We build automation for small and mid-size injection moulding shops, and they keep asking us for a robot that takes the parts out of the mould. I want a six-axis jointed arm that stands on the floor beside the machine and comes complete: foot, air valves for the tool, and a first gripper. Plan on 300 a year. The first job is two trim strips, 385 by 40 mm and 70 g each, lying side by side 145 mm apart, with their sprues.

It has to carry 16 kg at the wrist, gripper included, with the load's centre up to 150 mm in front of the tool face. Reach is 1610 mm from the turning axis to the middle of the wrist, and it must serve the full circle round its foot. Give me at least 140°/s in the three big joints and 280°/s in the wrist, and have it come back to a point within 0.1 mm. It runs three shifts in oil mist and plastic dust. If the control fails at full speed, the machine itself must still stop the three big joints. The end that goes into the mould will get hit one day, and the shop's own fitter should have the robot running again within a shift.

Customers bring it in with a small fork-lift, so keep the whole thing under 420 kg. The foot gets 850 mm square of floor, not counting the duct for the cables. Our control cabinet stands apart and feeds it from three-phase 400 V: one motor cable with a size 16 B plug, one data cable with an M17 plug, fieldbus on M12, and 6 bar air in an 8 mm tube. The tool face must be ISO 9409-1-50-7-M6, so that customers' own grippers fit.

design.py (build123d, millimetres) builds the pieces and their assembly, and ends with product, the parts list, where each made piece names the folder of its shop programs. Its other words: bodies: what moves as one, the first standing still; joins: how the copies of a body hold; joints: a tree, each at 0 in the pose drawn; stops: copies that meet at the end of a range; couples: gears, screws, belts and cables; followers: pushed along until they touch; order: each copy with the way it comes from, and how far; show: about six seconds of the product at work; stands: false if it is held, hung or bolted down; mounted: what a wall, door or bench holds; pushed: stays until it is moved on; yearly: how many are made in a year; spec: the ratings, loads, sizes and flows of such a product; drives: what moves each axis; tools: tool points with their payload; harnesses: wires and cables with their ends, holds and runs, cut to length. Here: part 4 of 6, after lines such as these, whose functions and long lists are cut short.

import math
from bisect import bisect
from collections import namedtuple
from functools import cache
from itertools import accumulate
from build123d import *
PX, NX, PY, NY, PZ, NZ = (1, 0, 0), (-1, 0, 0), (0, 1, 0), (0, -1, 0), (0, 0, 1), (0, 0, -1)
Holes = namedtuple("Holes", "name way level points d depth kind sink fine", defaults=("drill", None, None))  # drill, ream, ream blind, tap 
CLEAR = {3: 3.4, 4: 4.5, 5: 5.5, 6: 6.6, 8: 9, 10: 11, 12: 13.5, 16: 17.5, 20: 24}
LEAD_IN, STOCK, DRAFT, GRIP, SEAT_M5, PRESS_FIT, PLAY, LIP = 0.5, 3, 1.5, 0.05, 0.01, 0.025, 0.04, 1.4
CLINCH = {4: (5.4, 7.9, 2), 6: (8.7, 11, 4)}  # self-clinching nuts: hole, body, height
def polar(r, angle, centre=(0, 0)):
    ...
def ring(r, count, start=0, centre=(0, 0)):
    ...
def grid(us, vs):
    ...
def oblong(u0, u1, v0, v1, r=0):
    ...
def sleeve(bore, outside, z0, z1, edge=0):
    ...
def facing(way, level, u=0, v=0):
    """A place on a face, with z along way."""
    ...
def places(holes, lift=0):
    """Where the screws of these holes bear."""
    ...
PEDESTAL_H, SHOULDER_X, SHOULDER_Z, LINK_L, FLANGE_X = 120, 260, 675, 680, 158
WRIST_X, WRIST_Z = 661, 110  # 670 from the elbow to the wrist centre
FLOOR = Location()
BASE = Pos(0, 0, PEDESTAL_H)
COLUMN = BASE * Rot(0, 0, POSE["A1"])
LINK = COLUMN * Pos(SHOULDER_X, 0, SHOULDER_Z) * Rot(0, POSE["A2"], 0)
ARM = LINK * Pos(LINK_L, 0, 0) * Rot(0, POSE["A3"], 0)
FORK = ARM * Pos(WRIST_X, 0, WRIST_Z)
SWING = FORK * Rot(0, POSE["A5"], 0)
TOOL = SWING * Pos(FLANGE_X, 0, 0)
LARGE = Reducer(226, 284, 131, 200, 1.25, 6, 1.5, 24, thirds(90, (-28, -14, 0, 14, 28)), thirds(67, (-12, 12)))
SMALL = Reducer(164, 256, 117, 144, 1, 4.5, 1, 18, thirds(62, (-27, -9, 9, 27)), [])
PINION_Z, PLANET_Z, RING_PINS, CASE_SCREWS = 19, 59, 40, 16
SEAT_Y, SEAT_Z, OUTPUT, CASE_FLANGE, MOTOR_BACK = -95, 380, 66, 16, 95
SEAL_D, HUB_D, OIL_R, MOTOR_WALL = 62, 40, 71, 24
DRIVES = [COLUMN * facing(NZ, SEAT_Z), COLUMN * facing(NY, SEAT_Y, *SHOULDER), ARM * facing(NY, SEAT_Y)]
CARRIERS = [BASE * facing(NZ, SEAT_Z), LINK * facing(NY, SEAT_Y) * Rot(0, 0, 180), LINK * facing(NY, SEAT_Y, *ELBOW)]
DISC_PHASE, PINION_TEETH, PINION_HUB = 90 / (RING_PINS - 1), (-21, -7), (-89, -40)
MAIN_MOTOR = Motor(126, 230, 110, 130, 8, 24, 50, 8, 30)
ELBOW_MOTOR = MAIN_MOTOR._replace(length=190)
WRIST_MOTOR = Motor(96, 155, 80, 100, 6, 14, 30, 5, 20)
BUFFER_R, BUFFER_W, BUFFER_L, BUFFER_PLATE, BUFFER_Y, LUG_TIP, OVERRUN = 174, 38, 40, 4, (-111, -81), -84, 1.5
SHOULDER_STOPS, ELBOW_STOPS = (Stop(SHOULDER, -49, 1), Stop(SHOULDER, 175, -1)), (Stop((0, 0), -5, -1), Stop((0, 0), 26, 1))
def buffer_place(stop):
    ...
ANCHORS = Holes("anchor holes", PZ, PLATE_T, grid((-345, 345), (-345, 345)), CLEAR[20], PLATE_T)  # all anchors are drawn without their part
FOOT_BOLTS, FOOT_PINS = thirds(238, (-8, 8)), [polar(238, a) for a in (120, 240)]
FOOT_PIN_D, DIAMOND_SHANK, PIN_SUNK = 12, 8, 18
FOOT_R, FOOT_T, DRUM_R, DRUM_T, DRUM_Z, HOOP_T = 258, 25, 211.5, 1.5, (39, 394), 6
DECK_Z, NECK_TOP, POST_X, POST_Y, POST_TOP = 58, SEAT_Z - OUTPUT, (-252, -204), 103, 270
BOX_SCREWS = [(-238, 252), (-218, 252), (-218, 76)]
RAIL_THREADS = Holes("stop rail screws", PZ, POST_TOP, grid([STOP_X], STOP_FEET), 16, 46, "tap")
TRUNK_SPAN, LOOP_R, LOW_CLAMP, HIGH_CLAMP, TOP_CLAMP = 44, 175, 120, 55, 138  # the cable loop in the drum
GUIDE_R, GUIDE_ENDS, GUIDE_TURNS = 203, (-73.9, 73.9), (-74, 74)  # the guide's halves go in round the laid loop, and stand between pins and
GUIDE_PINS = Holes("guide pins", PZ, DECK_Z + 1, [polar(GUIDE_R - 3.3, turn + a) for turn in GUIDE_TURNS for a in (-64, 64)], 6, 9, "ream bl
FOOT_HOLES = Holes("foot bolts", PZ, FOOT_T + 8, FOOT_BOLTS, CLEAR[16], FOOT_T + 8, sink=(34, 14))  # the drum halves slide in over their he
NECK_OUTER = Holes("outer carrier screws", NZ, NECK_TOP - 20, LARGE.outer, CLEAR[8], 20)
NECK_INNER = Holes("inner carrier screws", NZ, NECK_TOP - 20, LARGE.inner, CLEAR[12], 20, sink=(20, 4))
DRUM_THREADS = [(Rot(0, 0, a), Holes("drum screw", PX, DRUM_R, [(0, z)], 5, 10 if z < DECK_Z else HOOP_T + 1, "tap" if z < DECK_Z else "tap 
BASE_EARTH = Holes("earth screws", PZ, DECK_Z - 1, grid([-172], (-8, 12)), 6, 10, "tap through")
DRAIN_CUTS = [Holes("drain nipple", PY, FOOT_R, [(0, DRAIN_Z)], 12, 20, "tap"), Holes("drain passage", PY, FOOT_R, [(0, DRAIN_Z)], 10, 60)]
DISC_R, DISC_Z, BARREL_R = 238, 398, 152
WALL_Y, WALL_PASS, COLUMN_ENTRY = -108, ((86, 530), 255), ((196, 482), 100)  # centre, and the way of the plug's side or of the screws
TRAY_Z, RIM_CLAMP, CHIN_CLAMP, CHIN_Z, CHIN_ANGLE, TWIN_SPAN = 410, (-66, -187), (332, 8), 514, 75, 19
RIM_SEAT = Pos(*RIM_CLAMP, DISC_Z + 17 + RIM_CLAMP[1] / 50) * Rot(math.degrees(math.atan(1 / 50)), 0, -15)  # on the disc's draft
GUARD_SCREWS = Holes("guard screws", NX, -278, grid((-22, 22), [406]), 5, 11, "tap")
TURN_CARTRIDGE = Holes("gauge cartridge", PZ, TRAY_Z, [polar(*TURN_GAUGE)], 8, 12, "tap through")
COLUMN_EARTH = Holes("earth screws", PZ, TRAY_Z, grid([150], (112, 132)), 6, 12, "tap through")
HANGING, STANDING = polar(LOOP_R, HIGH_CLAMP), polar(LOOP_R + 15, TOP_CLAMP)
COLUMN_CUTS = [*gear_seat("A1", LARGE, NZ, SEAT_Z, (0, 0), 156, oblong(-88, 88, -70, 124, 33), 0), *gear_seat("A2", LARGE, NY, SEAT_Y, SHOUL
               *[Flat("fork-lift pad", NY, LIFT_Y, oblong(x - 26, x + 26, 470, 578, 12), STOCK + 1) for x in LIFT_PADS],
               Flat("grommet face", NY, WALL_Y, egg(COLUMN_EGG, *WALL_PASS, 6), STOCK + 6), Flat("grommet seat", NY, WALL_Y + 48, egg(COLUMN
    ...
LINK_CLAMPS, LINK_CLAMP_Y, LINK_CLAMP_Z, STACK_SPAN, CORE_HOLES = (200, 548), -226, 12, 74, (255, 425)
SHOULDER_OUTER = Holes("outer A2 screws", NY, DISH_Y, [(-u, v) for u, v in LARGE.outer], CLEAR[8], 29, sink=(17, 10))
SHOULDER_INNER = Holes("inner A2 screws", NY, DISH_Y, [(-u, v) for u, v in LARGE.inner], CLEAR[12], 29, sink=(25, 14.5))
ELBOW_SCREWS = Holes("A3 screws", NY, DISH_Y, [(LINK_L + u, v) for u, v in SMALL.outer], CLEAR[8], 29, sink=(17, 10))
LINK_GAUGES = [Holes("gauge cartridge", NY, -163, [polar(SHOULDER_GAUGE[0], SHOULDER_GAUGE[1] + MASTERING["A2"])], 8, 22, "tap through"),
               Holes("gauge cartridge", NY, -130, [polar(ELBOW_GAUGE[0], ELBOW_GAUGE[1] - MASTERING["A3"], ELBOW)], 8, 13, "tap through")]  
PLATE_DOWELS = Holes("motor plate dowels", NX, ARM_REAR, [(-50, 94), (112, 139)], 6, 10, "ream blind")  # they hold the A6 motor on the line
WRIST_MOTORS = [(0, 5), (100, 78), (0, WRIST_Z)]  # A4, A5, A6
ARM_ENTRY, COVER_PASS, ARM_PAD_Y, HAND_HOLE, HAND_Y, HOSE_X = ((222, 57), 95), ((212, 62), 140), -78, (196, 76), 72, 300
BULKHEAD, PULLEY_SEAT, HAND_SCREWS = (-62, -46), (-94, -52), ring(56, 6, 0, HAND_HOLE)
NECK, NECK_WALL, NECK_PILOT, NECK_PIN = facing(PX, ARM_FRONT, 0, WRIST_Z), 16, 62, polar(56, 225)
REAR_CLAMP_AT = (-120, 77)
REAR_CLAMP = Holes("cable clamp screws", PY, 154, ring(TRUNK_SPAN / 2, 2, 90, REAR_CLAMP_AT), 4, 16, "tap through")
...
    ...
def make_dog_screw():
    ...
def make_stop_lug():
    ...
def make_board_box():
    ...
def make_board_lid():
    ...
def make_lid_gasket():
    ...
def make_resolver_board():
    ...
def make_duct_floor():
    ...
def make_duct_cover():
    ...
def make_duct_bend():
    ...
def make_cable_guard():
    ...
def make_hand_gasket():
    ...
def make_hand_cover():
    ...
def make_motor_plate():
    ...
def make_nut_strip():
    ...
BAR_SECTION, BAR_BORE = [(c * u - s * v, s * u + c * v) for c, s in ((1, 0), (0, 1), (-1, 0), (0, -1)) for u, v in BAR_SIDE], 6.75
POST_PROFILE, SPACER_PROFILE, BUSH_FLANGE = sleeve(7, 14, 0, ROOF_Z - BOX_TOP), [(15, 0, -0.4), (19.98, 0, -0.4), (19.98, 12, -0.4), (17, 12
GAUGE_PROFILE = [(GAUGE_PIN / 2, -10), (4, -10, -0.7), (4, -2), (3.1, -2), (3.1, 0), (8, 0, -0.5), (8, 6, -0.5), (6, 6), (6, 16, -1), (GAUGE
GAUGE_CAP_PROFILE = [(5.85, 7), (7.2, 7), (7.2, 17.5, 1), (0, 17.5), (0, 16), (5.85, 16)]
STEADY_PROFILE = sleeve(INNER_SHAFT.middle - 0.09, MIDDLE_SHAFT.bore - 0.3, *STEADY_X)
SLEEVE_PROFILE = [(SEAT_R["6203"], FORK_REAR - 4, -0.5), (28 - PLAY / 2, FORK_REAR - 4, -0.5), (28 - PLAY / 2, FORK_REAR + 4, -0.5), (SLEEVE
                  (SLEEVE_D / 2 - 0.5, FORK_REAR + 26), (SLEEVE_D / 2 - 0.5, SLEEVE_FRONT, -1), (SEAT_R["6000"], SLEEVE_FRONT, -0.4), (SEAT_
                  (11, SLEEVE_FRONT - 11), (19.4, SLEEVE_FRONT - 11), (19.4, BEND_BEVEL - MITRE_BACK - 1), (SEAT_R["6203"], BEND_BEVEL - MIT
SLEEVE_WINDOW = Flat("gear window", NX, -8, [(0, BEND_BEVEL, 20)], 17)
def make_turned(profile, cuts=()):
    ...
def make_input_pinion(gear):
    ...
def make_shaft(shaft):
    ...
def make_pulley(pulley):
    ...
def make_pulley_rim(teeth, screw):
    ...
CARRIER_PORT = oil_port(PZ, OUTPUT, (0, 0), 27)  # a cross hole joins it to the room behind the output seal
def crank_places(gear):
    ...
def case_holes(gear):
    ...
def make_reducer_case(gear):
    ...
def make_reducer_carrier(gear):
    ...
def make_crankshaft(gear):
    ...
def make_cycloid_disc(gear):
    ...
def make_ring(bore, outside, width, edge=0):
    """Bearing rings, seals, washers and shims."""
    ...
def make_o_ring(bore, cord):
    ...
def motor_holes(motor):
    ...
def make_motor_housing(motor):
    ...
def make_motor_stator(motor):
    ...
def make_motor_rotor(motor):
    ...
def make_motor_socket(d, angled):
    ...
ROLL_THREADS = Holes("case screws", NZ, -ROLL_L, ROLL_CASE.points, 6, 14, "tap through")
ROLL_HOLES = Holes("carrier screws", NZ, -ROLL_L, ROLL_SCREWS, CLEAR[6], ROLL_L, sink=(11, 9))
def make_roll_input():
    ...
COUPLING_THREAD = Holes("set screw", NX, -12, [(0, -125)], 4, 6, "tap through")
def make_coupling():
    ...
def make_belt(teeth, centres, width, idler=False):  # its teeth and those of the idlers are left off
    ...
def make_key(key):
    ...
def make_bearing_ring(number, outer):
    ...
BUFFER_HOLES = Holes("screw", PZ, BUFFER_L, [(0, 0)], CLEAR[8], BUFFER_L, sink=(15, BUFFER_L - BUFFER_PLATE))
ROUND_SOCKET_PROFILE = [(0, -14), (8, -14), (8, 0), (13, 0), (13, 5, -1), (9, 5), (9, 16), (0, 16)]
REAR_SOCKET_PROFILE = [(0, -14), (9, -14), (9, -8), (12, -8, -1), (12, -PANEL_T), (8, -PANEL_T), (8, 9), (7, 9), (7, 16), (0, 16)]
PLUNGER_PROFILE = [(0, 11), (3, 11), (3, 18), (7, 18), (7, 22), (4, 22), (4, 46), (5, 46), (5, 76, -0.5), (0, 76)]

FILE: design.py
DRAIN_BARB_PROFILE = [(3, -8), (5, -8, -0.5), (5, 0), (7, 0), (7, 24, -0.5), (3, 24)]
DRAIN_NIPPLE_PROFILE = [(3, -66), (4.8, -66, -0.5), (4.8, -16), (6, -16, -0.5), (6, 0), (8, 0), (8, 12, -0.5), (5, 12), (5, 2), (3, 2)]


def cap_profile(d, flange, depth):
    return [(0, 0), (d / 2 - 2, 0), (d / 2 - 2, -depth), (d / 2 + 0.3, -depth, -0.8), (d / 2 + 0.3, 0), (flange / 2, 0), (flange / 2, 1.5, 1), (d / 4, 1.5), (d / 4, 1), (0, 1)]


def make_stop_buffer():
    with BuildPart() as p:
        with BuildSketch():
            RectangleRounded(BUFFER_W, BUFFER_Y[1] - BUFFER_Y[0], 3)
        extrude(amount=BUFFER_L)
        fillet(p.edges().group_by(Axis.Z)[-1], 2)
        machine([BUFFER_HOLES])
    return p.part


def make_motor_cable_socket():  # size 16 B; its closed back holds the terminals, and six glands seal it and earth the screens
    with BuildPart() as p:
        prism(PZ, -PANEL_T - SOCKET_THREADS.depth, -PANEL_T, oblong(-26, 26, -57, 57, 4))
        prism(PZ, -PANEL_T, 27, oblong(*[side * half for half in SOCKET_NOSE for side in (-1, 1)], 5))
        prism(PZ, -SOCKET_BACK[0], 0, oblong(-17, 17, -41, 41, 2))
        for centre in MOTOR_GLANDS:
            turned(sleeve(0, 17, -SOCKET_BACK[1], 2 - SOCKET_BACK[0], 1.5), Pos(*centre))
        machine([SOCKET_THREADS])
    return p.part


def make_box_gland():
    with BuildPart() as p:
        turned(sleeve(0, 12, -RDC_FLOOR, 18, 0.5))
        for nut in ((0, 3), (7, 15)):
            hexagon(14, *nut)
        pierce(PZ, 18, -RDC_FLOOR, [(0, 0)], 5.4)
        pierce(PZ, 6, -RDC_FLOOR, [(0, 0)], 8)
    return p.part


def make_tool_socket():
    with BuildPart() as p:
        prism(PX, -24, 24, [(-22, 0), (22, 0), (32, 12), (32, 54), (-32, 54), (-32, 12)])
        prism(PZ, 0, 54, oblong(-24, 24, -32, 32, 7), mode=Mode.INTERSECT)
        prism(PZ, 36, 40, oblong(-25.5, 25.5, -33.5, 33.5, 8))
        for room in ((14, 38), (42, 54)):
            prism(PZ, *room, oblong(-20, 20, -28, 28, 4), mode=Mode.SUBTRACT)
        pierce(NZ, 0, 14, [(0, 0)], 32)
        for side in (-1, 1):
            prism(PX, side * 24, side * 27, [(-24, 44, 3), (24, 44, 3), (28, 76, 3), (16, 76, 3), (12, 56, 3), (-12, 56, 3), (-16, 76, 3), (-28, 76, 3)])
            for y, z in (*grid((-17, 17), [49]), *grid((-21, 21), [70])):  # the levers' pivots and rollers
                turned(sleeve(0, 7, -1, 2, 0.6), facing((side, 0, 0), side * 27, y, z))
    return p.part


def make_tool_plug():
    with BuildPart() as p:
        prism(PZ, 54, 132, oblong(-24, 24, -30, 30, 6))
        chamfer(p.edges().group_by(Axis.Z)[-1], 4)
        for y in (-14, 14):
            prism(PZ, 80, 126, oblong(-25.2, 25.2, y - 1.5, y + 1.5, 1))
        prism(PZ, 42, 54, oblong(-20, 20, -28, 28, 4))
    return p.part


def make_elbow_gland(bend):
    with BuildPart() as p:
        turned(sleeve(0, 32, 0, 14, 1))
        turned([(0, -9), (10, -9), (15, -2, 5), (15, 9), (17.5, 9, -1), (17.5, 17, -1), (15, 17), (15, GLAND_L, -1), (0, GLAND_L)], bend)
        turned(sleeve(0, HOSE_D + 0.5, GLAND_SEAT, GLAND_L), bend, Mode.SUBTRACT)
    return p.part


def make_feed_rotor():  # its passages, seals and slip rings are left out
    with BuildPart() as p:
        turned(sleeve(63.1, 78, FEED_FLOAT - FEED_L, 0))
        turned([(0, 0), (FEED_LOBE / 2 - 0.1, 0), (FEED_LOBE / 2 - 0.1, CHANGER_T - 0.5, -0.5), (FEED_SOCKET / 2, CHANGER_T - 0.5), (FEED_SOCKET / 2, BEAM_START + 1), (0, BEAM_START + 1)], Pos(*FEED_OUTLET))
    return p.part

def make_feed_stator():
    with BuildPart() as p:
        rear = FEED_THREADS.level
        turned([(39.04, rear), (49, rear, -0.5), (49, -11, -1), (46, -11), (46, -0.5, -1), (39.04, -0.5)])
        prism(PZ, rear, -4.5, oblong(42, FEED_INLET[0] + 12, -12, 12, 4))
        turned(sleeve(0, 18, FEED_INLET[2], rear + 2, 1), Pos(*FEED_INLET[:2]))
        machine([FEED_THREADS])
    return p.part


TORQUE_ARM_T = 2


def make_torque_arm():
    with BuildPart() as p:
        x, y = FLANGE_X + FEED_THREADS.level, TORQUE_THREADS.level
        bent(PZ, -10, 10, [(98, y), (x, y), (x, 87)], TORQUE_ARM_T, TORQUE_ARM_T)
        pierce(NY, y, y + TORQUE_ARM_T, TORQUE_THREADS.points, CLEAR[4])
        pierce(PX, x, x - TORQUE_ARM_T, FEED_THREADS.points, CLEAR[4])
    return p.part


def make_valve_unit(start, end, port, screws, slices):
    """The bus module and the valve terminal."""
    with BuildPart() as p:
        prism(PX, start, end, oblong(-66, 56, 0, 40, 2))
        prism(PZ, 0, 3, oblong(screws[0][0] - 9, screws[0][0] + 9, -62, 52, 2))
        for k in range(slices):
            x = start + 3 + k * (end - start - 6) / slices
            prism(PX, x + 0.5, x + (end - start - 6) / slices - 0.5, oblong(-58, 48, 39, 66, 3))
        prism(PZ, 0, -PORT_L, [(*port, 7)])
        pierce(PZ, 3, 0, screws, CLEAR[4])
    return p.part


def make_corner_bracket():
    with BuildPart() as p:
        prism(PY, -14, 14, [(0, 0), (38, 0), (38, 4), (4, 38), (0, 38)])
        prism(PY, -10, 10, oblong(4, 50, 4, 50), mode=Mode.SUBTRACT)
        pierce(PZ, 4, 0, [(BRACKET_HOLE, 0)], CLEAR[6])
        pierce(PX, 4, 0, [(0, BRACKET_HOLE)], CLEAR[6])
    return p.part


def make_end_cap():
    with BuildPart() as p:
        prism(PZ, 0, 4, oblong(-BAR / 2, BAR / 2, -BAR / 2, BAR / 2, 2))
        turned(sleeve(0, BAR_BORE + 0.08, -7, 1, 0.5))
    return p.part


EJECTOR_THREADS = Holes("screws", NZ, 0, grid(EJECTOR_SCREWS, [0]), 6, 12, "tap through")


def make_vacuum_ejector():
    with BuildPart() as p:
        prism(PY, -12, 12, [(332, 0), (425, 0), (425, 16, 2), (360, 16), (360, 34, 4), (332, 34, 4)])
        turned(sleeve(0, 18, 372, 416, 2), facing(PX, 0, 0, 27))
        turned(sleeve(0, 9, 358, 374), facing(PX, 0, 0, 27))
        machine([EJECTOR_THREADS])
    return p.part


DISTRIBUTOR_THREAD = Holes("screw", NZ, 0, [(0, 0)], 6, 11, "tap")


def make_air_distributor():
    with BuildPart() as p:
        prism(PZ, 0, DISTRIBUTOR_H - 7, oblong(-7, 25, -10, 10, 2))
        for port in DISTRIBUTOR_PORTS:
            turned(sleeve(0, 10, -8, 0, 0.6), port)
        machine([DISTRIBUTOR_THREAD])
    return p.part


def make_cup_plunger():  # with its tilting head and elbow fitting
    with BuildPart() as p:
        turned(PLUNGER_PROFILE)
        prism(PY, -9, 9, [(-13, 21, 2), (13, 21, 2), (13, 39, 6), (-13, 39, 6)])
        for side in (-1, 1):
            turned(sleeve(0, 9, 12, 17, 0.6), facing((side, 0, 0), 0, 0, 28))
        turned(sleeve(0, 7, 8, -CUP_PORT[1]), facing(NY, 0, 0, 29))
        turned(sleeve(0, 10, 23, CUP_PORT[2], 1), Pos(*CUP_PORT[:2]))
    return p.part


def make_rod_clamp():
    """One of two halves; the arms' axes lie on z = 0."""
    with BuildPart() as p:
        with BuildSketch(Plane.XY.offset(ROD_GAP)):
            RectangleRounded(*ROD_CLAMP[:2], 2)
            Circle(CLEAR[6] / 2, mode=Mode.SUBTRACT)
        extrude(amount=ROD_CLAMP[2])
        chamfer(p.faces().sort_by(Axis.Z)[-1].outer_wire().edges(), 1)
        pierce(PX, BAR, -BAR, ring(ROD_PITCH / 2, 2), ROD_D)
    return p.part


def make_cross_clamp():
    """The upright bore is at the origin; each bore has a slit and a screw across it."""
    with BuildPart() as p:
        prism(PY, -11, 11, oblong(-19, CROSS_OFFSET + 19, -11, 11, 3))
        pierce(PZ, 11, -11, [(0, 0)], ROD_D)
        pierce(PY, 11, -11, [(CROSS_OFFSET, 0)], ROD_D)
        prism(PZ, -11, 11, oblong(-19, 0, -0.75, 0.75), mode=Mode.SUBTRACT)
        prism(PY, -11, 11, oblong(CROSS_OFFSET, CROSS_OFFSET + 19, -0.75, 0.75), mode=Mode.SUBTRACT)
        for at in (facing(NY, -11, -13, 0), facing(NZ, -11, CROSS_OFFSET + 12, 0)):
            turned([(0, -20), (2, -20), (2, 0), (3.5, 0), (3.5, 4, -0.4), (0, 4)], at)
    return p.part


JAW_PIVOT, JAW_TIP = (-5, 0, -52), -102
NIPPER_THREADS = [Holes(name, way, z, [(0, 0)], 10, 9, "tap") for name, way, z in (("stem", PZ, 0), ("head", NZ, -40))]


def make_nipper_body():
    with BuildPart() as p:
        turned(sleeve(0, 20, -40, 0, 1.5))
        prism(PY, -6, 6, [(7, -3), (21, -3, 2), (21, -34, 4), (7, -38)])  # the spring's case
        machine(NIPPER_THREADS)
    return p.part


def make_nipper_stem():
    with BuildPart() as p:
        turned([(0, -7), (5, -7, -0.6), (5, 0), (ROD_D / 2, 0), (ROD_D / 2, STEM_L - 4, -0.8), (5, STEM_L - 4), (5, STEM_L, -0.6), (0, STEM_L)])
        hexagon(17, 0, 6)
    return p.part


def jaw_pad(side):
    """A toothed pad at a jaw's tip."""
    teeth = [(side * (0.5 + k % 2), JAW_TIP + 2 * k) for k in range(7)]
    prism(PY, -6, 6, [*teeth, (side * 8, JAW_TIP + 12, 1), (side * 8, JAW_TIP, 1)])


def make_nipper_head():
    """The fork that carries the moving jaw, and the fixed jaw."""
    with BuildPart() as p:
        prism(PY, -7, 7, [(-11, -40), (-11, -60, 5), (12, -60), (12, -40)])
        prism(PY, -3.1, 3.1, oblong(-12, 3, -61, -43), mode=Mode.SUBTRACT)
        prism(PY, -4, 4, [(5, -60), (12, -60), (14, -76, 6), (7.5, JAW_TIP + 11), (2, JAW_TIP + 11), (7, -76, 4)])
        jaw_pad(1)
        turned(sleeve(0, 10, -42, -33, 0.6))
        turned(sleeve(0, 4, -8, 8, 0.4), facing(PY, 0, *JAW_PIVOT[::2]))
    return p.part


def make_nipper_jaw():
    with BuildPart() as p:
        prism(PY, -3, 3, [(-10, -47, 4), (-13, -76, 6), (-7.5, JAW_TIP + 11), (-2, JAW_TIP + 11), (-6, -76, 4), (0.5, -47, 4)])
        jaw_pad(-1)
        pierce(PY, 3, -3, [JAW_PIVOT[::2]], 4.06)
    return p.part


def make_moulding():
    with BuildPart() as p:
        prism(PY, -20, 20, [(-190, 4), (-178, 0, 20), (170, 0, 30), (192, 10), (194, 7), (172, -11, 30), (-182, -11, 8)])
        prism(PY, -17.5, 17.5, oblong(-170, 160, -20, -2.5), mode=Mode.SUBTRACT)
    return p.part


# ---- Standard parts
SOCKET_HEADS = {3: (5.5, 2.5), 4: (7, 3), 5: (8.5, 4), 6: (10, 5), 8: (13, 6), 10: (16, 8), 12: (18, 10), 16: (24, 14)}
BUTTON_HEADS = {4: (7.6, 2.5), 5: (9.5, 3), 6: (10.5, 4), 8: (14, 5)}
NUTS = {"ISO4032 M6": (10, 5.2), "ISO7040 M6": (10, 5.2), "ISO4032 M20": (30, 18), "ISO4035 M10": (16, 5), "ISO4035 M16x1.5": (24, 8)}
WASHERS = {6: (6.4, 12, 1.6), 8: (8.4, 16, 1.6), 12: (13, 24, 2.5), 16: (17, 30, 3), 20: (21, 37, 3)}


def hexagon(flats, z0, z1, mode=Mode.ADD):
    prism(PZ, z0, z1, ring(flats / 3 ** 0.5, 6), mode=mode)


@cache
def make_standard(name):
    standard, size = name.split()
    d, length = (*map(float, size.lstrip("M").split("x")), 0)[:2]
    with BuildPart() as p:
        if standard == "ISO7089":
            turned(sleeve(*WASHERS[d][:2], 0, WASHERS[d][2]))
        elif standard == "ISO2338":
            turned(sleeve(0, d, 0, length, 0.5))
        elif standard == "CLINCH":
            turned(sleeve(d, CLINCH[d][1], 0, CLINCH[d][2]))
            turned(sleeve(d, CLINCH[d][0], -0.9, 0))
        elif name in NUTS:
            hexagon(NUTS[name][0], 0, NUTS[name][1])
            turned([(d / 2, 0), (0.6 * NUTS[name][0], 0, -0.1 * d), (0.6 * NUTS[name][0], NUTS[name][1], -0.1 * d), (d / 2, NUTS[name][1])], mode=Mode.INTERSECT)
        else:
            turned([(0, 0), (d / 2, 0), (d / 2, -length, -0.4), (0, -length)])
        if standard == "ISO4762":
            turned([(0, 0), (SOCKET_HEADS[d][0] / 2, 0), (SOCKET_HEADS[d][0] / 2, d, -d / 12), (0, d)])
            hexagon(SOCKET_HEADS[d][1], 0.45 * d, d, Mode.SUBTRACT)
        elif standard == "ISO7380":
            turned([(0, 0), (BUTTON_HEADS[d][0] / 2, 0), (BUTTON_HEADS[d][0] / 2, 0.55 * d, 0.45 * d), (0, 0.55 * d)])
            hexagon(BUTTON_HEADS[d][1], 0.2 * d, d, Mode.SUBTRACT)
        elif standard == "ISO7040":
            turned([(d / 2, 5.2), (4.7, 5.2), (4.7, 7, 0.7), (d / 2, 7)])
        elif standard == "ISO4026":
            hexagon(d / 2, -d / 2, 0, Mode.SUBTRACT)
    return p.part


def make_oil_plug():
    with BuildPart() as p:
        turned([(0, -12), (5, -12, -0.6), (5, 0), (7, 0), (7, 3, -0.5), (0, 3)])
        hexagon(5, -2, 3, Mode.SUBTRACT)
    return p.part


def make_flush_plug():
    with BuildPart() as p:
        turned([(0, -9), (5, -9, -0.6), (5, -1), (0, -1)])
        hexagon(5, -5, 0, Mode.SUBTRACT)
    return p.part


def make_diamond_pin():  # its head stands on the riser, and bears only across the line to the round pin
    with BuildPart() as p:
        shank, head = (DIAMOND_SHANK + PRESS_FIT) / 2, FOOT_PIN_D / 2
        turned([(0, 0), (shank, 0, -LEAD_IN), (shank, PIN_SUNK), (head, PIN_SUNK), (head, 40, -LEAD_IN), (0, 40)])
        for side in (-1, 1):
            prism(PZ, PIN_SUNK, 40, [(side * 0.8, -7), (side * 8, -7), (side * 8, 7), (side * 0.8, 7), (side * 4.8, 0)], mode=Mode.SUBTRACT)
    return p.part


def make_board_post():
    with BuildPart() as p:
        hexagon(5.5, 0, BOARD_RISE)
        turned(sleeve(0, 3, -4.5, 0))
        pierce(PZ, BOARD_RISE, BOARD_RISE - 8, [(0, 0)], 3)
    return p.part


# ---- Places
def turn_in(frame, other):
    """How far other is turned about the z axis of frame."""
    x = (frame.inverse() * other).x_axis.direction
    return math.degrees(math.atan2(x.Y, x.X))


CRANK_TURN = [DISC_PHASE + RING_PINS * (turn_in(carrier, case) - DISC_PHASE) for carrier, case in zip(CARRIERS, DRIVES)]
GEARS = [LARGE, LARGE, SMALL]
CRANKS = [[carrier * Pos(*p) * Rot(0, 0, turn) for p in crank_places(gear)] for carrier, gear, turn in zip(CARRIERS, GEARS, CRANK_TURN)]
DISCS = [[carrier * Pos(*polar(side * gear.throw, turn), z) * Rot(90 - 90 * side, 0, 0) for side, z in ((1, 20.5), (-1, 32.5))] for carrier, gear, turn in zip(CARRIERS, GEARS, CRANK_TURN)]
PINIONS = [carrier * Rot(0, 0, 180 + (180 - PLANET_Z * turn) / PINION_Z) for carrier, turn in zip(CARRIERS, CRANK_TURN)]
MOTORS = [*[case * Pos(0, 0, -MOTOR_BACK) * Rot(0, 0, turn) for case, turn in zip(DRIVES, (180, 270, 90))],
          *[ARM * facing(PX, MOTOR_FACE, *centre) * Rot(0, 0, turn) for centre, turn in zip(WRIST_MOTORS, (0, 90, 90))]]
ROTORS = [*[pinion * Pos(0, 0, -MOTOR_BACK) for pinion in PINIONS], *[ARM * facing(PX, MOTOR_FACE, *centre) for centre in WRIST_MOTORS]]
SIZES = [MAIN_MOTOR, MAIN_MOTOR, ELBOW_MOTOR, WRIST_MOTOR, WRIST_MOTOR, WRIST_MOTOR]
SOCKETS = [[at * facing(PX, motor.square / 2 - step, 0, z - motor.length) * Rot(0, 0, swivel) for step, z in ((0, 70), (3, 22))]
           for at, motor, swivel in zip(MOTORS, SIZES, (0, 180, 180, 0, 180, 180))]  # power, resolver
SHAFT_LINE, ROLL_UNIT = ARM * facing(PX, 0, 0, WRIST_Z), FORK * facing(PX, FORK_REAR)
HAND_UNITS = [SWING * facing(NY, HUB_Y[0]), SWING * facing(PX, NOSE_SEAT)]
HAND_CARRIERS = [FORK * facing(NY, HUB_Y[0]), HAND_UNITS[1]]
CARTRIDGES = [FORK * facing(NY, 0, BEND_BEVEL, 0), FORK * facing(PY, 0, ROLL_BEVEL, 0), FORK * facing(PY, 0), SWING * facing(PX, 0)]
HALF_TOOTH = Rot(0, 0, 180 / MITRE_TEETH)
SPINDLES = [CARTRIDGES[0] * HALF_TOOTH, CARTRIDGES[1] * HALF_TOOTH, SWING * facing(PY, 0) * HALF_TOOTH, CARTRIDGES[3], FORK * facing(NY, 0)]
PULLEY_SPINDLES = [*SPINDLES[:3], SPINDLES[4]]
IDLERS = [FORK * places(hole)[0] * Pos(-IDLER_THROW, 0, 0) for hole in IDLER_THREADS]
LONG_GEARS = [FORK * facing(NX, x) for x in (ROLL_BEVEL, BEND_BEVEL)]
COVERS = [FORK * facing(way, way[1] * (CHEEK_OUT + GASKET_T)) for way in (NY, PY)]
BUFFERS = [frame * buffer_place(stop) for frame, stops in ((COLUMN, SHOULDER_STOPS), (ARM, ELBOW_STOPS)) for stop in stops]
GROMMETS = [frame * facing(way, y, *centre) * Rot(0, 0, -way[1] * angle) for frame, way, y, centre, angle in ((COLUMN, NY, WALL_Y, *WALL_PASS), (ARM, PY, HAND_Y + LID_T, *COVER_PASS))]
ENTRIES = [frame * facing(NY, y, *centre) * Rot(0, 0, angle) for frame, y, centre, angle in ((COLUMN, WALL_Y, *COLUMN_ENTRY), (ARM, ARM_PAD_Y, *ARM_ENTRY))]
ELBOWS = [at * Rot(0, 0, swivel) for at, swivel in zip(ENTRIES, (125, -130))]
TRUNK_CLAMPS = [BASE * Pos(*polar(LOOP_R - 8, LOW_CLAMP), DECK_Z - 1) * Rot(0, 0, LOW_CLAMP - 90), COLUMN * Pos(*HANGING, DISC_Z + 1) * Rot(0, 0, HIGH_CLAMP + 90) * Rot(180, 0, 0),
                COLUMN * Pos(*STANDING, TRAY_Z) * Rot(0, 0, TOP_CLAMP + 70), ARM * facing(PY, REAR_CLAMP.level, *REAR_CLAMP_AT)]
RIM, CHIN = COLUMN * RIM_SEAT, COLUMN * Pos(*CHIN_CLAMP, CHIN_Z) * Rot(0, 0, CHIN_ANGLE) * Rot(180, 0, 0)
STACKS = [LINK * facing(NY, LINK_CLAMP_Y, x, LINK_CLAMP_Z) for x in LINK_CLAMPS]
STACK_H = STACK_FOOT.height + STACK_MIDDLE.height + STACK_CAP.height
SHELF, STAY_HOLD, HOSE_HOLD = ARM * SHELF_SEAT * SHELF_CLAMP, FORK * STAY_SEAT * STAY_CLAMP, TOOL * facing(NY, -1.5 * BAR, HOSE_CLAMP_X, 0) * Rot(0, 0, 90)
HOSE_HOLDS = [HOSE_HOLD, STAY_HOLD]
INNER_JAWS = [at * Pos(0, 0, STACK_FOOT.height) for at in STACKS]
OUTER_JAWS = [*[at * Pos(0, 0, STACK_H - STACK_CAP.height) for at in STACKS], SHELF * Pos(0, 0, STACK_CAP.height)]
TUBE, TOOL_PLUG, CHANGER = ARM * facing(PX, VALVE_X[1], *TUBE_AT), ARM * facing(PX, TUBE_END, *TUBE_AT), TOOL * facing(PX, 0)
GLANDS = [TOOL_PLUG * PLUG_END, CHANGER * Pos(*FEED_OUTLET, BEAM_START + 1) * Rot(0, 0, 80)]
CROSSES = [TOOL * Pos(x, 0, 0) * Rot(0, 0, 90 * side) for x, side in CROSS_ARMS]
HANGERS = [TOOL * Pos(x, side * HANGER_Y, 0) for x, side in CROSS_ARMS]
ROD_CLAMPS = [TOOL * facing((0, side, 0), side * CUP_Y, x + hanger_x(slant, ROD_CLAMP_Z), ROD_CLAMP_Z) for (x, side), slant in zip(CROSS_ARMS, SLANTS)]
ROD_NUTS = [at * facing(NZ, HANGER_Y + HANGER_SIDES[0] - CUP_Y) for at in ROD_CLAMPS]
CUP_PLACES, REST_PLACES = ([TOOL * Pos(head.x, side * CUP_Y, head.z) * Rot(0, 0, 90 + 110 * side) for head, (_, side) in zip(heads, CROSS_ARMS)] for heads in (CUPS, RESTS))
ARM_HEADS = [(TOOL * Pos(head.x, side * CUP_Y, head.rod), head.toward) for *pair, (_, side) in zip(CUPS, RESTS, CROSS_ARMS) for head in pair]
CUP_ARMS = [at * Rot(0, 90 * toward, 0) for at, toward in ARM_HEADS]
HOLDERS = [TOOL * Pos(HOLDER_X[0], 0, -BAR) * Rot(-90, 0, 0), TOOL * Pos(HOLDER_X[1], -BAR, 0) * Rot(0, 0, 180)]
NIPPER_PLACES = [TOOL * Pos(x, side * BAR, z) * Rot(0, 0, 45 + 45 * side) for x, side, z in NIPPERS]
DISTRIBUTOR = TOOL * Pos(DISTRIBUTOR_X, 0, BAR / 2)
EARTHS = [frame * at for frame, holes in ((BASE, BASE_EARTH), (COLUMN, COLUMN_EARTH), (ARM, ARM_EARTH)) for at in places(holes)]
STUDS = [BASE * facing(way, x, *p) for way, x, p in zip((NX, PX), (PANEL_X, BOX_X[0]), EARTH_STUDS)]
GAUGES = [COLUMN * places(TURN_CARTRIDGE)[0], *[LINK * places(hole)[0] for hole in LINK_GAUGES]]
DRAIN_BARB, DRAIN_NIPPLE = CARRIERS[0] * places(CARRIER_PORT)[0], BASE * places(DRAIN_CUTS[0])[0]
FLUSH_PLUGS = [DRAIN_NIPPLE * Pos(0, 0, 13), CARRIERS[1] * places(CARRIER_PORT)[0], *[ROLL_UNIT * turn * places(port)[0] for turn, port in HOUSING_PORTS],
               *[frame * places(port)[0] for frame, ports in ((FORK, FORK_PORTS), (SWING, SWING_PORTS)) for port in ports]]
WRIST_SCREWS = [ROLL_UNIT * slant * places(hole)[0] for slant, hole in HOUSING_SCREWS]
KEYED = [(SHAFT_LINE, OUTER_SHAFT), (SHAFT_LINE, MIDDLE_SHAFT), *zip(SPINDLES, [CROSS_SHAFT] * 3 + [FLANGE_SHAFT, BEND_SHAFT]), (SHAFT_LINE, INNER_SHAFT)]
BOARD = RDC * Pos(0, 0, RDC_FLOOR + BOARD_RISE + BOARD_T) * Rot(180, 0, 0)


def halves(at, clamp):
    return [at, at * Pos(0, 0, 2 * clamp.height) * Rot(0, 180, 0)]


def jaws(*frames):
    return [at * Rot(0, turn, 0) for at in frames for turn in (0, 180)]


def clamp_tops(at, clamp, height=None):
    return [at * Pos(*p, (height or 2 * clamp.height) - clamp.sunk) for p in clamp.screws]


def clamp_screws(at, clamp, height=None):
    return on(clamp_tops(at, clamp, height), lifted(WASHERS[6][2] if clamp.screw == 6 else 0))


def key_places(size):
    return [at * Pos(shaft.seat / 2 - key.depth, 0, z) for at, shaft in KEYED for key, z in shaft.keys if key == size]


def on(frames, inner):
    """Each of the inner places on each of the frames."""
    return [frame * at for frame in (frames if isinstance(frames, list) else [frames]) for at in (inner if isinstance(inner, list) else [inner])]


def seats(way, level, points):
    return [facing(way, level, *p) for p in points]


def lifted(*heights):
    return [Pos(0, 0, z) for z in heights]


def copies(piece, *groups):
    return [at * piece for group in groups for at in group]


FRAME_BOLTS = on(CROSSES, places(CROSS_CUTS[1])) + on(TOOL, seats(PZ, BAR / 2, REAR_BOLTS) + seats(PY, BAR / 2, FRONT_BOLTS) + seats(NZ, -BAR / 2, grid((*EJECTOR_SCREWS, DISTRIBUTOR_X), [0])))
FRAME_NUTS = ROD_NUTS + on(TOOL, seats(PY, BAR / 2, HOSE_BOLTS.points))  # under these and the bolts, large washers bridge the slots
STANDARD = {  # socket screws are of class 10.9 and go in with medium thread locker
    "Anchor rod": "ROD M20x58", "Anchor washer": "ISO7089 M20", "Anchor nut": "ISO4032 M20", "Duct screw": "ISO7380 M6x12", "Foot bolt": "ISO4762 M16x40", "Foot washer": "ISO7089 M16", "Foot pin": "ISO2338 12x40",
    "Case screw": "ISO4762 M8x25", "Outer carrier screw": "ISO4762 M8x35", "Inner carrier screw": "ISO4762 M12x35", "Main motor screw": "ISO4762 M8x25", "Pinion screw": "ISO4762 M8x55",
    "Buffer screw": "ISO7380 M8x16", "Lug screw": "ISO4762 M10x25", "Rail screw": "ISO4762 M16x65", "Drum screw": "ISO7380 M5x10", "Hoop screw": "ISO7380 M5x8",
    "Housing screw": "ISO7380 M6x10", "Panel screw": "ISO7380 M4x8", "Socket screw": "ISO4762 M4x10", "Socket nut": "ISO4035 M16x1.5", "Earth screw": "ISO4762 M6x20", "Roof screw": "ISO4762 M6x90", "Roof nut": "ISO4032 M6",
    "Board box screw": "ISO7380 M4x10", "Board screw": "ISO4762 M3x6", "Lid screw": "ISO7380 M4x10", "Guard screw": "ISO7380 M5x12",
    "Trunk clamp screw": "ISO4762 M4x60", "Rim clamp screw": "ISO4762 M5x65", "Shoulder clamp screw": "ISO4762 M5x70", "Stack screw": "ISO4762 M6x110", "Shelf screw": "ISO4762 M6x60",
    "Conduit flange screw": "ISO7380 M5x12", "Bracket screw": "ISO7380 M6x16",
    "Wrist screw": "ISO4762 M8x30", "Hand cover screw": "ISO7380 M5x12", "Motor plate screw": "ISO4762 M6x16", "Wrist motor screw": "ISO4762 M6x20", "A4 pulley screw": "ISO7380 M5x30", "A5 pulley screw": "ISO7380 M5x12",
    "A4 case screw": "ISO4762 M6x35", "A4 carrier screw": "ISO4762 M6x65", "Hand case screw": "ISO4762 M4x12", "A5 carrier screw": "ISO7380 M5x20", "Flange screw": "ISO4762 M5x20",
    "Cartridge screw": "ISO7380 M4x10", "Rim screw": "ISO7380 M4x10", "Cover screw": "ISO7380 M4x10",
    "Stand screw": "ISO4762 M6x12", "Valve plate screw": "ISO4762 M6x20", "Valve plate nut": "ISO7040 M6", "Wall screw": "ISO4762 M5x20", "Valve box screw": "ISO7380 M4x8", "Valve screw": "ISO4762 M4x12", "Tube screw": "ISO4762 M4x12",
    "Tool dowel": "ISO2338 6x16", "Master screw": "ISO4762 M6x12", "Tool plate screw": "ISO4762 M6x20", "Beam screw": "ISO7380 M8x20", "Corner screw": "ISO4762 M6x12", "Corner bolt": "ISO4762 M6x50", "Corner nut": "ISO7040 M6",
    "Cross arm screw": "ISO7380 M8x45", "Frame bolt": "ISO7380 M6x40", "Hose clamp bolt": "ISO4762 M6x100", "Rod clamp screw": "ISO4762 M6x65", "Frame nut": "ISO4032 M6", "Head lock nut": "ISO4035 M10",
    "Holder set screw": "ISO4026 M6x6", "Coupling set screw": "ISO4026 M4x5",
    "Stay screw": "ISO7380 M4x16", "Torque arm screw": "ISO7380 M4x8", "Stay clamp screw": "ISO4762 M6x45", "Clamp washer": "ISO7089 M6", "Box nut": "CLINCH M4", "Clamp nut": "CLINCH M6",
    "Earth nut": "ISO4032 M6", "Bonding screw": "ISO4762 M6x10", "Idler screw": "ISO7380 M5x30", "Mitre gear screw": "ISO4026 M4x6", "Hollow mitre gear screw": "ISO4026 M4x4",
    "Guide pin": "ISO2338 6x16", "Wrist dowel": "ISO2338 6x16", "Motor plate dowel": "ISO2338 6x20",
    "Outer carrier washer": "ISO7089 M8", "Inner carrier washer": "ISO7089 M12",  # 300 HV; they put 200 MPa on the link arm
}


def standard(piece, *groups):
    return copies(make_standard(STANDARD[piece]), *groups)


if __name__ == "__main__":
    assembly = Compound(children=[
        FLOOR * make_floor_plate(),  # Floor plate-1
        *copies(make_riser_wall(), [FLOOR, Rot(0, 0, 180)]),  # Riser wall
        FLOOR * make_riser_top(),  # Riser top-1
        *standard("Anchor rod", places(ANCHORS, 38)),  # Anchor rod
        *standard("Anchor washer", places(ANCHORS)),  # Anchor washer
        *standard("Anchor nut", places(ANCHORS, 3)),  # Anchor nut
        FLOOR * make_duct_floor(),  # Duct floor-1
        *copies(make_turned(DUCT_POST), seats(PZ, 0, DUCT_SCREWS)),  # Duct anchor
        FLOOR * make_duct_cover(),  # Duct cover-1
        FLOOR * make_duct_bend(),  # Duct bend-1
        *standard("Duct screw", seats(PZ, DUCT_H, DUCT_SCREWS)),  # Duct screw
        BASE * make_base_frame(),  # Base frame-1
        *standard("Foot pin", seats(PZ, PEDESTAL_H - PIN_SUNK, FOOT_PINS[:1])),  # Foot pin
        Pos(*FOOT_PINS[1], PEDESTAL_H - PIN_SUNK) * Rot(0, 0, 90) * make_diamond_pin(),  # Diamond pin-1
        DRAIN_BARB * make_turned(DRAIN_BARB_PROFILE),  # Drain fitting-1
        DRAIN_NIPPLE * make_turned(DRAIN_NIPPLE_PROFILE),  # Drain nipple-1
        *standard("Foot washer", on(BASE, places(FOOT_HOLES))),  # Foot washer
        *standard("Foot bolt", on(BASE, places(FOOT_HOLES, 3))),  # Foot bolt
        BASE * make_drum_half(-1),  # Near drum half-1
        BASE * make_drum_half(1),  # Far drum half-1
        *copies(make_cable_guide(), [BASE * Rot(0, 0, turn) for turn in GUIDE_TURNS]),  # Cable guide
        *standard("Guide pin", on(BASE, places(GUIDE_PINS, -9))),  # Guide pin
        BASE * make_drum_hoop(),  # Drum hoop-1
        *standard("Drum screw", [BASE * turn * places(hole, DRUM_T)[0] for turn, hole in DRUM_THREADS[:6]]),  # Drum screw
        *standard("Hoop screw", [BASE * turn * places(hole, DRUM_T)[0] for turn, hole in DRUM_THREADS[6:]]),  # Hoop screw
        BASE * make_connector_housing(),  # Connector housing-1
        BASE * make_housing_side(),  # Housing side-1
        *standard("Housing screw", on(BASE, seats(NY, -BOX_SIDE, BOX_SCREWS) + seats(PY, BOX_SIDE, BOX_SCREWS))),  # Housing screw
        BASE * make_connector_panel(),  # Connector panel-1
        *standard("Panel screw", on(BASE, seats(NX, PANEL_X, PANEL_SCREWS))),  # Panel screw
        *standard("Box nut", on(BASE, seats(PY, -POST_Y, RDC_NUTS) + seats(PX, BOX_X[0] + BOX_T, PANEL_SCREWS))),  # Box nut
        BASE * facing(NX, PANEL_X, *MOTOR_SOCKET) * make_motor_cable_socket(),  # Motor cable socket-1
        *standard("Socket screw", on(BASE, seats(NX, PANEL_X, SOCKET_SCREWS))),  # Socket screw
        BASE * facing(NX, PANEL_X, *ROUND_SOCKETS[0]) * make_turned(ROUND_SOCKET_PROFILE),  # Data socket-1

        BASE * facing(NX, PANEL_X, *ROUND_SOCKETS[1]) * make_turned(REAR_SOCKET_PROFILE),  # Fieldbus socket-1
        BASE * facing(NX, PANEL_X, *ROUND_SOCKETS[2]) * make_turned(ROUND_SOCKET_PROFILE),  # Air bulkhead-1
        *standard("Socket nut", on(BASE, seats(PX, BOX_X[0], ROUND_SOCKETS[::2]) + seats(NX, PANEL_X, ROUND_SOCKETS[1:2]))),  # Socket nut
        *copies(make_ring(6.4, 11, LOCK_WASHER), on(STUDS, lifted(-PANEL_T - LOCK_WASHER, 0, STUD_NUT - LOCK_WASHER)), EARTHS),  # Earth lock washer
        *standard("Earth screw", on(STUDS, facing(NZ, -PANEL_T - LOCK_WASHER))),  # Earth screw
        *standard("Earth nut", on(STUDS, lifted(LOCK_WASHER, STUD_NUT))),  # Earth nut
        *standard("Bonding screw", on(EARTHS, lifted(LOCK_WASHER))),  # Bonding screw
        *copies(make_turned(POST_PROFILE), on(BASE, seats(PZ, BOX_TOP, ROOF_POSTS))),  # Roof post
        BASE * make_box_roof(),  # Box roof-1
        *standard("Roof screw", on(BASE, seats(PZ, ROOF_Z + ROOF_T, ROOF_POSTS))),  # Roof screw
        *standard("Roof nut", on(BASE, seats(NZ, POST_TOP, ROOF_POSTS))),  # Roof nut
        RDC * make_board_box(),  # Board box-1
        *standard("Board box screw", on(RDC, seats(PZ, RDC_FLOOR, RDC_SCREWS))),  # Board box screw
        *copies(make_board_post(), on(RDC, seats(PZ, RDC_FLOOR, BOARD_SCREWS))),  # Board post
        BOARD * make_resolver_board(),  # Resolver board-1
        *standard("Board screw", on(BOARD, seats(NZ, 0, BOARD_SCREWS))),  # Board screw
        *copies(make_box_gland(), on(RDC, places(RDC_GLANDS))),  # Box gland
        RDC * Pos(0, 0, RDC_SIZE[2]) * make_lid_gasket(),  # Lid gasket-1
        RDC * Pos(0, 0, RDC_SIZE[2] + LID_GASKET_T) * make_board_lid(),  # Board lid-1
        *standard("Lid screw", on(RDC, seats(PZ, RDC_SIZE[2] + LID_GASKET_T + LID_T, LID_SCREWS))),  # Lid screw
        *copies(make_turned(RAIL_BUSH_PROFILE), on(BASE, places(RAIL_THREADS))),  # Rail bush
        BASE * make_stop_rail(),  # Stop rail-1
        *standard("Rail screw", on(BASE, places(RAIL_CUTS[0]))),  # Rail screw
        BASE * DOG_PIVOT * Rot(0, 0, -DOG_SWING) * make_stop_dog(),  # Stop dog-1
        BASE * DOG_PIVOT * make_dog_screw(),  # Dog screw-1
        COLUMN * make_column(),  # Column-1
        COLUMN * make_stop_lug(),  # Stop lug-1
        *standard("Lug screw", on(COLUMN, places(LUG_CUTS[0]))),  # Lug screw
        COLUMN * make_cable_guard(),  # Cable guard-1
        *standard("Guard screw", on(COLUMN, places(GUARD_SCREWS, GUARD_T))),  # Guard screw
        LINK * make_link_arm(),  # Link arm-1
        *copies(make_turned(cap_profile(62, 68, 7)), on(LINK, seats(PY, -117, grid(CORE_HOLES, [0])))),  # Core plug
        ARM * make_arm_housing(),  # Arm housing-1
        *copies(make_turned(sleeve(0, 6.4, -4, 0, 0.5)), on(ARM, ARM_PLUGS)),  # Blanking plug
        ARM * make_hand_gasket(),  # Hand gasket-1
        ARM * make_hand_cover(),  # Hand cover-1
        *standard("Hand cover screw", on(ARM, seats(PY, HAND_Y + LID_T, HAND_SCREWS))),  # Hand cover screw
        *copies(make_stop_buffer(), BUFFERS),  # Stop buffer
        *standard("Buffer screw", on(BUFFERS, places(BUFFER_HOLES))),  # Buffer screw
        *copies(make_turned(GAUGE_PROFILE), GAUGES),  # Gauge cartridge
        *copies(make_turned(GAUGE_CAP_PROFILE), GAUGES),  # Gauge cap
        *copies(make_flush_plug(), FLUSH_PLUGS),  # Flush oil plug
        *copies(make_reducer_case(LARGE), DRIVES[:2]),  # Large reducer case
        *copies(make_reducer_carrier(LARGE), CARRIERS[:2]),  # Large reducer carrier
        *copies(make_crankshaft(LARGE), *CRANKS[:2]),  # Large crankshaft
        *copies(make_cycloid_disc(LARGE), *DISCS[:2]),  # Large cycloid disc
        *copies(make_ring(LARGE.carrier - 6, LARGE.carrier + 12, 13, 0.5), on(DRIVES[:2], lifted(0, 40))),  # Large main bearing
        *copies(make_ring(LARGE.carrier - LIP, LARGE.carrier + 12, 6, 0.5), on(DRIVES[:2], lifted(55))),  # Large output seal
        *copies(make_o_ring(LARGE.body + 5, 3), on(DRIVES[:2], lifted(1.2))),  # Large O-ring
        *copies(make_input_pinion(LARGE), PINIONS[:2]),  # Large input pinion
        DRIVES[2] * make_reducer_case(SMALL),  # Small reducer case-1
        CARRIERS[2] * make_reducer_carrier(SMALL),  # Small reducer carrier-1
        *copies(make_crankshaft(SMALL), CRANKS[2]),  # Small crankshaft
        *copies(make_cycloid_disc(SMALL), DISCS[2]),  # Small cycloid disc
        *copies(make_ring(SMALL.carrier - 6, SMALL.carrier + 12, 13, 0.5), on(DRIVES[2], lifted(0, 40))),  # Small main bearing
        *copies(make_ring(SMALL.carrier - LIP, SMALL.carrier + 12, 6, 0.5), on(DRIVES[2], lifted(55))),  # Small output seal
        *copies(make_o_ring(SMALL.body + 5, 3), on(DRIVES[2], lifted(1.2))),  # Small O-ring
        PINIONS[2] * make_input_pinion(SMALL),  # Small input pinion-1
        *copies(make_ring(HUB_D - LIP, SEAL_D + 0.3, 7, 0.6), on(DRIVES, lifted(9 - MOTOR_BACK))),  # Input seal
        *copies(make_oil_plug(), *[on(frame, places(cut)) for frame, cuts in ((COLUMN, COLUMN_CUTS), (ARM, ARM_CUTS)) for cut in cuts if cut.name.endswith("oil plugs")]),  # Oil plug
        *copies(make_ring(8.7, 14, 1), on(PINIONS, lifted(PINION_TEETH[1]))),  # Pinion seal washer
        *standard("Pinion screw", on(PINIONS, lifted(PINION_TEETH[1] + 1))),  # Pinion screw
        *standard("Case screw", *[on(case, places(case_holes(gear))) for case, gear in zip(DRIVES, GEARS)]),  # Case screw
        *standard("Outer carrier washer", on(BASE, places(NECK_OUTER)), on(LINK, places(SHOULDER_OUTER) + places(ELBOW_SCREWS))),  # Outer carrier washer
        *standard("Inner carrier washer", on(LINK, places(SHOULDER_INNER))),  # Inner carrier washer
        *standard("Outer carrier screw", on(BASE, places(NECK_OUTER, WASHERS[8][2])), on(LINK, places(SHOULDER_OUTER, WASHERS[8][2]) + places(ELBOW_SCREWS, WASHERS[8][2]))),  # Outer carrier screw
        *standard("Inner carrier screw", on(BASE, places(NECK_INNER)), on(LINK, places(SHOULDER_INNER, WASHERS[12][2]))),  # Inner carrier screw
        *copies(make_motor_housing(MAIN_MOTOR), MOTORS[:2]),  # Main motor housing
        *copies(make_motor_stator(MAIN_MOTOR), MOTORS[:2]),  # Main motor stator
        *copies(make_motor_rotor(MAIN_MOTOR), ROTORS[:2]),  # Main motor rotor
        *copies(make_ring(30, 62, 14, 0.5), on(MOTORS[:2], lifted(-19, 36 - MAIN_MOTOR.length))),  # Main motor bearing
        *copies(make_ring(31, 104, 24, 1), on(MOTORS[:2], lifted(-46))),  # Main motor brake
        *copies(make_ring(32, 52, 18, 1), on(MOTORS[:2], lifted(11 - MAIN_MOTOR.length))),  # Main motor resolver
        *copies(make_motor_socket(23, True), *SOCKETS[:2]),  # Main motor socket
        MOTORS[2] * make_motor_housing(ELBOW_MOTOR),  # Elbow motor housing-1
        MOTORS[2] * make_motor_stator(ELBOW_MOTOR),  # Elbow motor stator-1
        ROTORS[2] * make_motor_rotor(ELBOW_MOTOR),  # Elbow motor rotor-1
        *copies(make_ring(30, 62, 14, 0.5), on(MOTORS[2], lifted(-19, 36 - ELBOW_MOTOR.length))),  # Elbow motor bearing
        *copies(make_ring(31, 104, 24, 1), on(MOTORS[2], lifted(-46))),  # Elbow motor brake
        *copies(make_ring(32, 52, 18, 1), on(MOTORS[2], lifted(11 - ELBOW_MOTOR.length))),  # Elbow motor resolver
        *copies(make_motor_socket(23, True), SOCKETS[2]),  # Elbow motor socket
        *standard("Main motor screw", on(MOTORS[:3], places(motor_holes(MAIN_MOTOR)))),  # Main motor screw
        *copies(make_motor_housing(WRIST_MOTOR), MOTORS[3:]),  # Wrist motor housing
        *copies(make_motor_stator(WRIST_MOTOR), MOTORS[3:]),  # Wrist motor stator
        *copies(make_motor_rotor(WRIST_MOTOR), ROTORS[3:]),  # Wrist motor rotor
        *copies(make_ring(20, 42, 14, 0.5), on(MOTORS[3:], lifted(-19, 36 - WRIST_MOTOR.length))),  # Wrist motor bearing
        *copies(make_ring(21, 74, 24, 1), on(MOTORS[3:], lifted(-46))),  # Wrist motor brake
        *copies(make_ring(32, 52, 18, 1), on(MOTORS[3:], lifted(11 - WRIST_MOTOR.length))),  # Wrist motor resolver
        *copies(make_motor_socket(17, False), SOCKETS[3]),  # Wrist motor straight socket
        *copies(make_motor_socket(17, True), *SOCKETS[4:]),  # Wrist motor socket
        *standard("Wrist motor screw", on(MOTORS[3:], places(motor_holes(WRIST_MOTOR)))),  # Wrist motor screw
        *standard("Motor plate dowel", on(ARM, places(PLATE_DOWELS, -PLATE_DOWELS.depth))),  # Motor plate dowel
        ARM * make_motor_plate(),  # Motor plate-1
        *standard("Motor plate screw", on(ARM, places(PLATE_HOLES))),  # Motor plate screw
        *copies(make_nut_strip(), on(ARM, seats(PX, STRIP_FLOOR, STRIPS))),  # Nut strip
        ROTORS[3] * make_pulley(ROLL_MOTOR_PULLEY),  # A4 motor pulley-1
        ROTORS[4] * make_pulley(BEND_MOTOR_PULLEY),  # A5 motor pulley-1
        *copies(make_pulley_rim(REAR_TEETH, 5), on(ROTORS[3], lifted(ROLL_MOTOR_PULLEY.rim[1])), on(ROTORS[4], lifted(BEND_MOTOR_PULLEY.rim[1]))),  # Motor pulley rim
        *standard("A4 pulley screw", on(ROTORS[3], lifted(ROLL_MOTOR_PULLEY.rim[1] + RIM_T))),  # A4 pulley screw
        *standard("A5 pulley screw", on(ROTORS[4], lifted(BEND_MOTOR_PULLEY.rim[1] + RIM_T))),  # A5 pulley screw
        *copies(make_belt(REAR_TEETH, 105, REAR_BELT_W), [SHAFT_LINE * Pos(0, 0, sum(rim) / 2) * Rot(0, 0, a) for a, rim in zip(BELT_ANGLES, (ROLL_RIM, BEND_RIM))]),  # Rear belt
        SHAFT_LINE * make_pulley(ROLL_PULLEY),  # A4 shaft pulley-1
        SHAFT_LINE * make_pulley(BEND_PULLEY),  # A5 shaft pulley-1
        SHAFT_LINE * make_coupling(),  # Shaft coupling-1
        *standard("Coupling set screw", on(SHAFT_LINE, places(COUPLING_THREAD))),  # Coupling set screw
        SHAFT_LINE * make_shaft(OUTER_SHAFT),  # Outer drive shaft-1
        SHAFT_LINE * make_shaft(MIDDLE_SHAFT),  # Middle drive shaft-1
        SHAFT_LINE * make_shaft(INNER_SHAFT),  # Inner drive shaft-1
        SHAFT_LINE * make_turned(STEADY_PROFILE),  # Shaft steady-1
        *copies(make_key(FLAT_KEY), key_places(FLAT_KEY)),  # Flat key
        *copies(make_key(SMALL_KEY), key_places(SMALL_KEY)),  # Small key
        *copies(make_key(PULLEY_KEY), key_places(PULLEY_KEY)),  # Pulley key
        *copies(make_bearing_ring("6809", True), on(SHAFT_LINE, lifted(*ROLL_BEARINGS))),  # Bearing 6809 outer ring
        *copies(make_bearing_ring("6809", False), on(SHAFT_LINE, lifted(*ROLL_BEARINGS))),  # Bearing 6809 inner ring
        *copies(make_bearing_ring("6805", True), on(SHAFT_LINE, lifted(*BEND_BEARINGS))),  # Bearing 6805 outer ring
        *copies(make_bearing_ring("6805", False), on(SHAFT_LINE, lifted(*BEND_BEARINGS))),  # Bearing 6805 inner ring
        SHAFT_LINE * make_turned(ROLL_SPACER),  # A4 pulley spacer-1
        SHAFT_LINE * make_turned(BEND_SPACER),  # A5 pulley spacer-1
        SHAFT_LINE * Pos(0, 0, MIDDLE_SHAFT.ends[0]) * make_ring(INNER_SHAFT.seat - 0.4, INNER_SEAL[0] + 0.2, INNER_SEAL[1], 0.3),  # Inner shaft seal-1
        ROLL_UNIT * Pos(0, 0, -3) * make_ring(MIDDLE_SHAFT.middle - 1, 30.3, 7, 0.6),  # Middle shaft seal-1
        *copies(make_ring(CROSS_SHAFT.middle - 0.8, 22.3, 4, 0.4), on(CARTRIDGES, lifted(46)), on(SPINDLES[4], lifted(47.6))),  # Spindle seal
        *copies(make_o_ring(36, 2), on(CARTRIDGES[:2], lifted(sum(CARTRIDGE_GROOVE) / 2))),  # Cartridge O-ring
        *copies(make_o_ring(26, 1.5), on(HAND_CARRIERS, lifted(6.6))),  # Pilot O-ring
        LONG_GEARS[1] * Pos(0, 0, MITRE_BACK + 1) * make_bearing_ring("6203", True),  # Bearing 6203 outer ring-1
        LONG_GEARS[1] * Pos(0, 0, MITRE_BACK + 1) * make_bearing_ring("6203", False),  # Bearing 6203 inner ring-1
        CARTRIDGES[2] * Pos(0, 0, HUB_Y[1] - 8) * make_bearing_ring("6808", True),  # Bearing 6808 outer ring-1
        CARTRIDGES[2] * Pos(0, 0, HUB_Y[1] - 8) * make_bearing_ring("6808", False),  # Bearing 6808 inner ring-1
        CARTRIDGES[2] * Pos(0, 0, HUB_Y[1] - 14) * make_ring(CARTRIDGE_D - 0.8, 48.3, 4, 0.4),  # Trunnion seal-1
        *copies(make_bearing_ring("6000", True), on(CARTRIDGES, lifted(31, 52)), on(LONG_GEARS[0], lifted(31)), on(SPINDLES[4], lifted(52))),  # Bearing 6000 outer ring
        *copies(make_bearing_ring("6000", False), on(CARTRIDGES, lifted(31, 52)), on(LONG_GEARS[0], lifted(31)), on(SPINDLES[4], lifted(52))),  # Bearing 6000 inner ring
        ROLL_UNIT * make_turned(HOUSING_PROFILE, HOUSING_CUTS + HOUSING_SCREWS + HOUSING_PORTS + HOUSING_PASSAGES),  # Wrist housing-1
        ROLL_UNIT * Pos(0, 0, -HOUSING_L - 6) * make_ring(25 - LIP, 47.3, 7, 0.6),  # A4 shaft seal-1
        *standard("Wrist dowel", on(ARM * NECK, Pos(*NECK_PIN, -6))),  # Wrist dowel
        *standard("Wrist screw", WRIST_SCREWS),  # Wrist screw
        ROLL_UNIT * make_turned(sleeve(96, ROLL_D - PLAY, -ROLL_L, -4, 0.8), [ROLL_THREADS]),  # A4 reducer case-1
        ROLL_UNIT * make_turned([(19, -ROLL_L), (47.97, -ROLL_L), (47.97, 0, -0.8), (28, 0), (28, -4), (16, -4), (16, -8), (19, -8)], [ROLL_HOLES]),  # A4 reducer carrier-1
        ROLL_UNIT * make_roll_input(),  # A4 reducer input-1
        ROLL_UNIT * Pos(0, 0, ROLL_INPUT_FRONT - OUTER_SEAL[1]) * make_ring(MIDDLE_SHAFT.middle - 1, OUTER_SEAL[0] + 0.3, OUTER_SEAL[1], 0.6),  # Outer shaft seal-1
        *standard("A4 case screw", on(ROLL_UNIT, places(ROLL_CASE))),  # A4 case screw
        *standard("A4 carrier screw", on(ROLL_UNIT, places(ROLL_HOLES))),  # A4 carrier screw
        FORK * make_wrist_fork(),  # Wrist fork-1
        FORK * facing(PX, 0) * make_turned(SLEEVE_PROFILE, [SLEEVE_WINDOW]),  # Pinion sleeve-1
        ROLL_UNIT * Pos(0, 0, -4) * make_turned(SPACER_PROFILE),  # Bearing spacer-1
        *copies(make_turned(CARTRIDGE_PROFILE, [CARTRIDGE_HOLES]), CARTRIDGES),  # Bearing cartridge
        *standard("Cartridge screw", on(CARTRIDGES, places(CARTRIDGE_HOLES))),  # Cartridge screw
        *copies(make_shaft(CROSS_SHAFT), SPINDLES[:3]),  # Cross shaft
        SPINDLES[3] * make_shaft(FLANGE_SHAFT),  # A6 input shaft-1
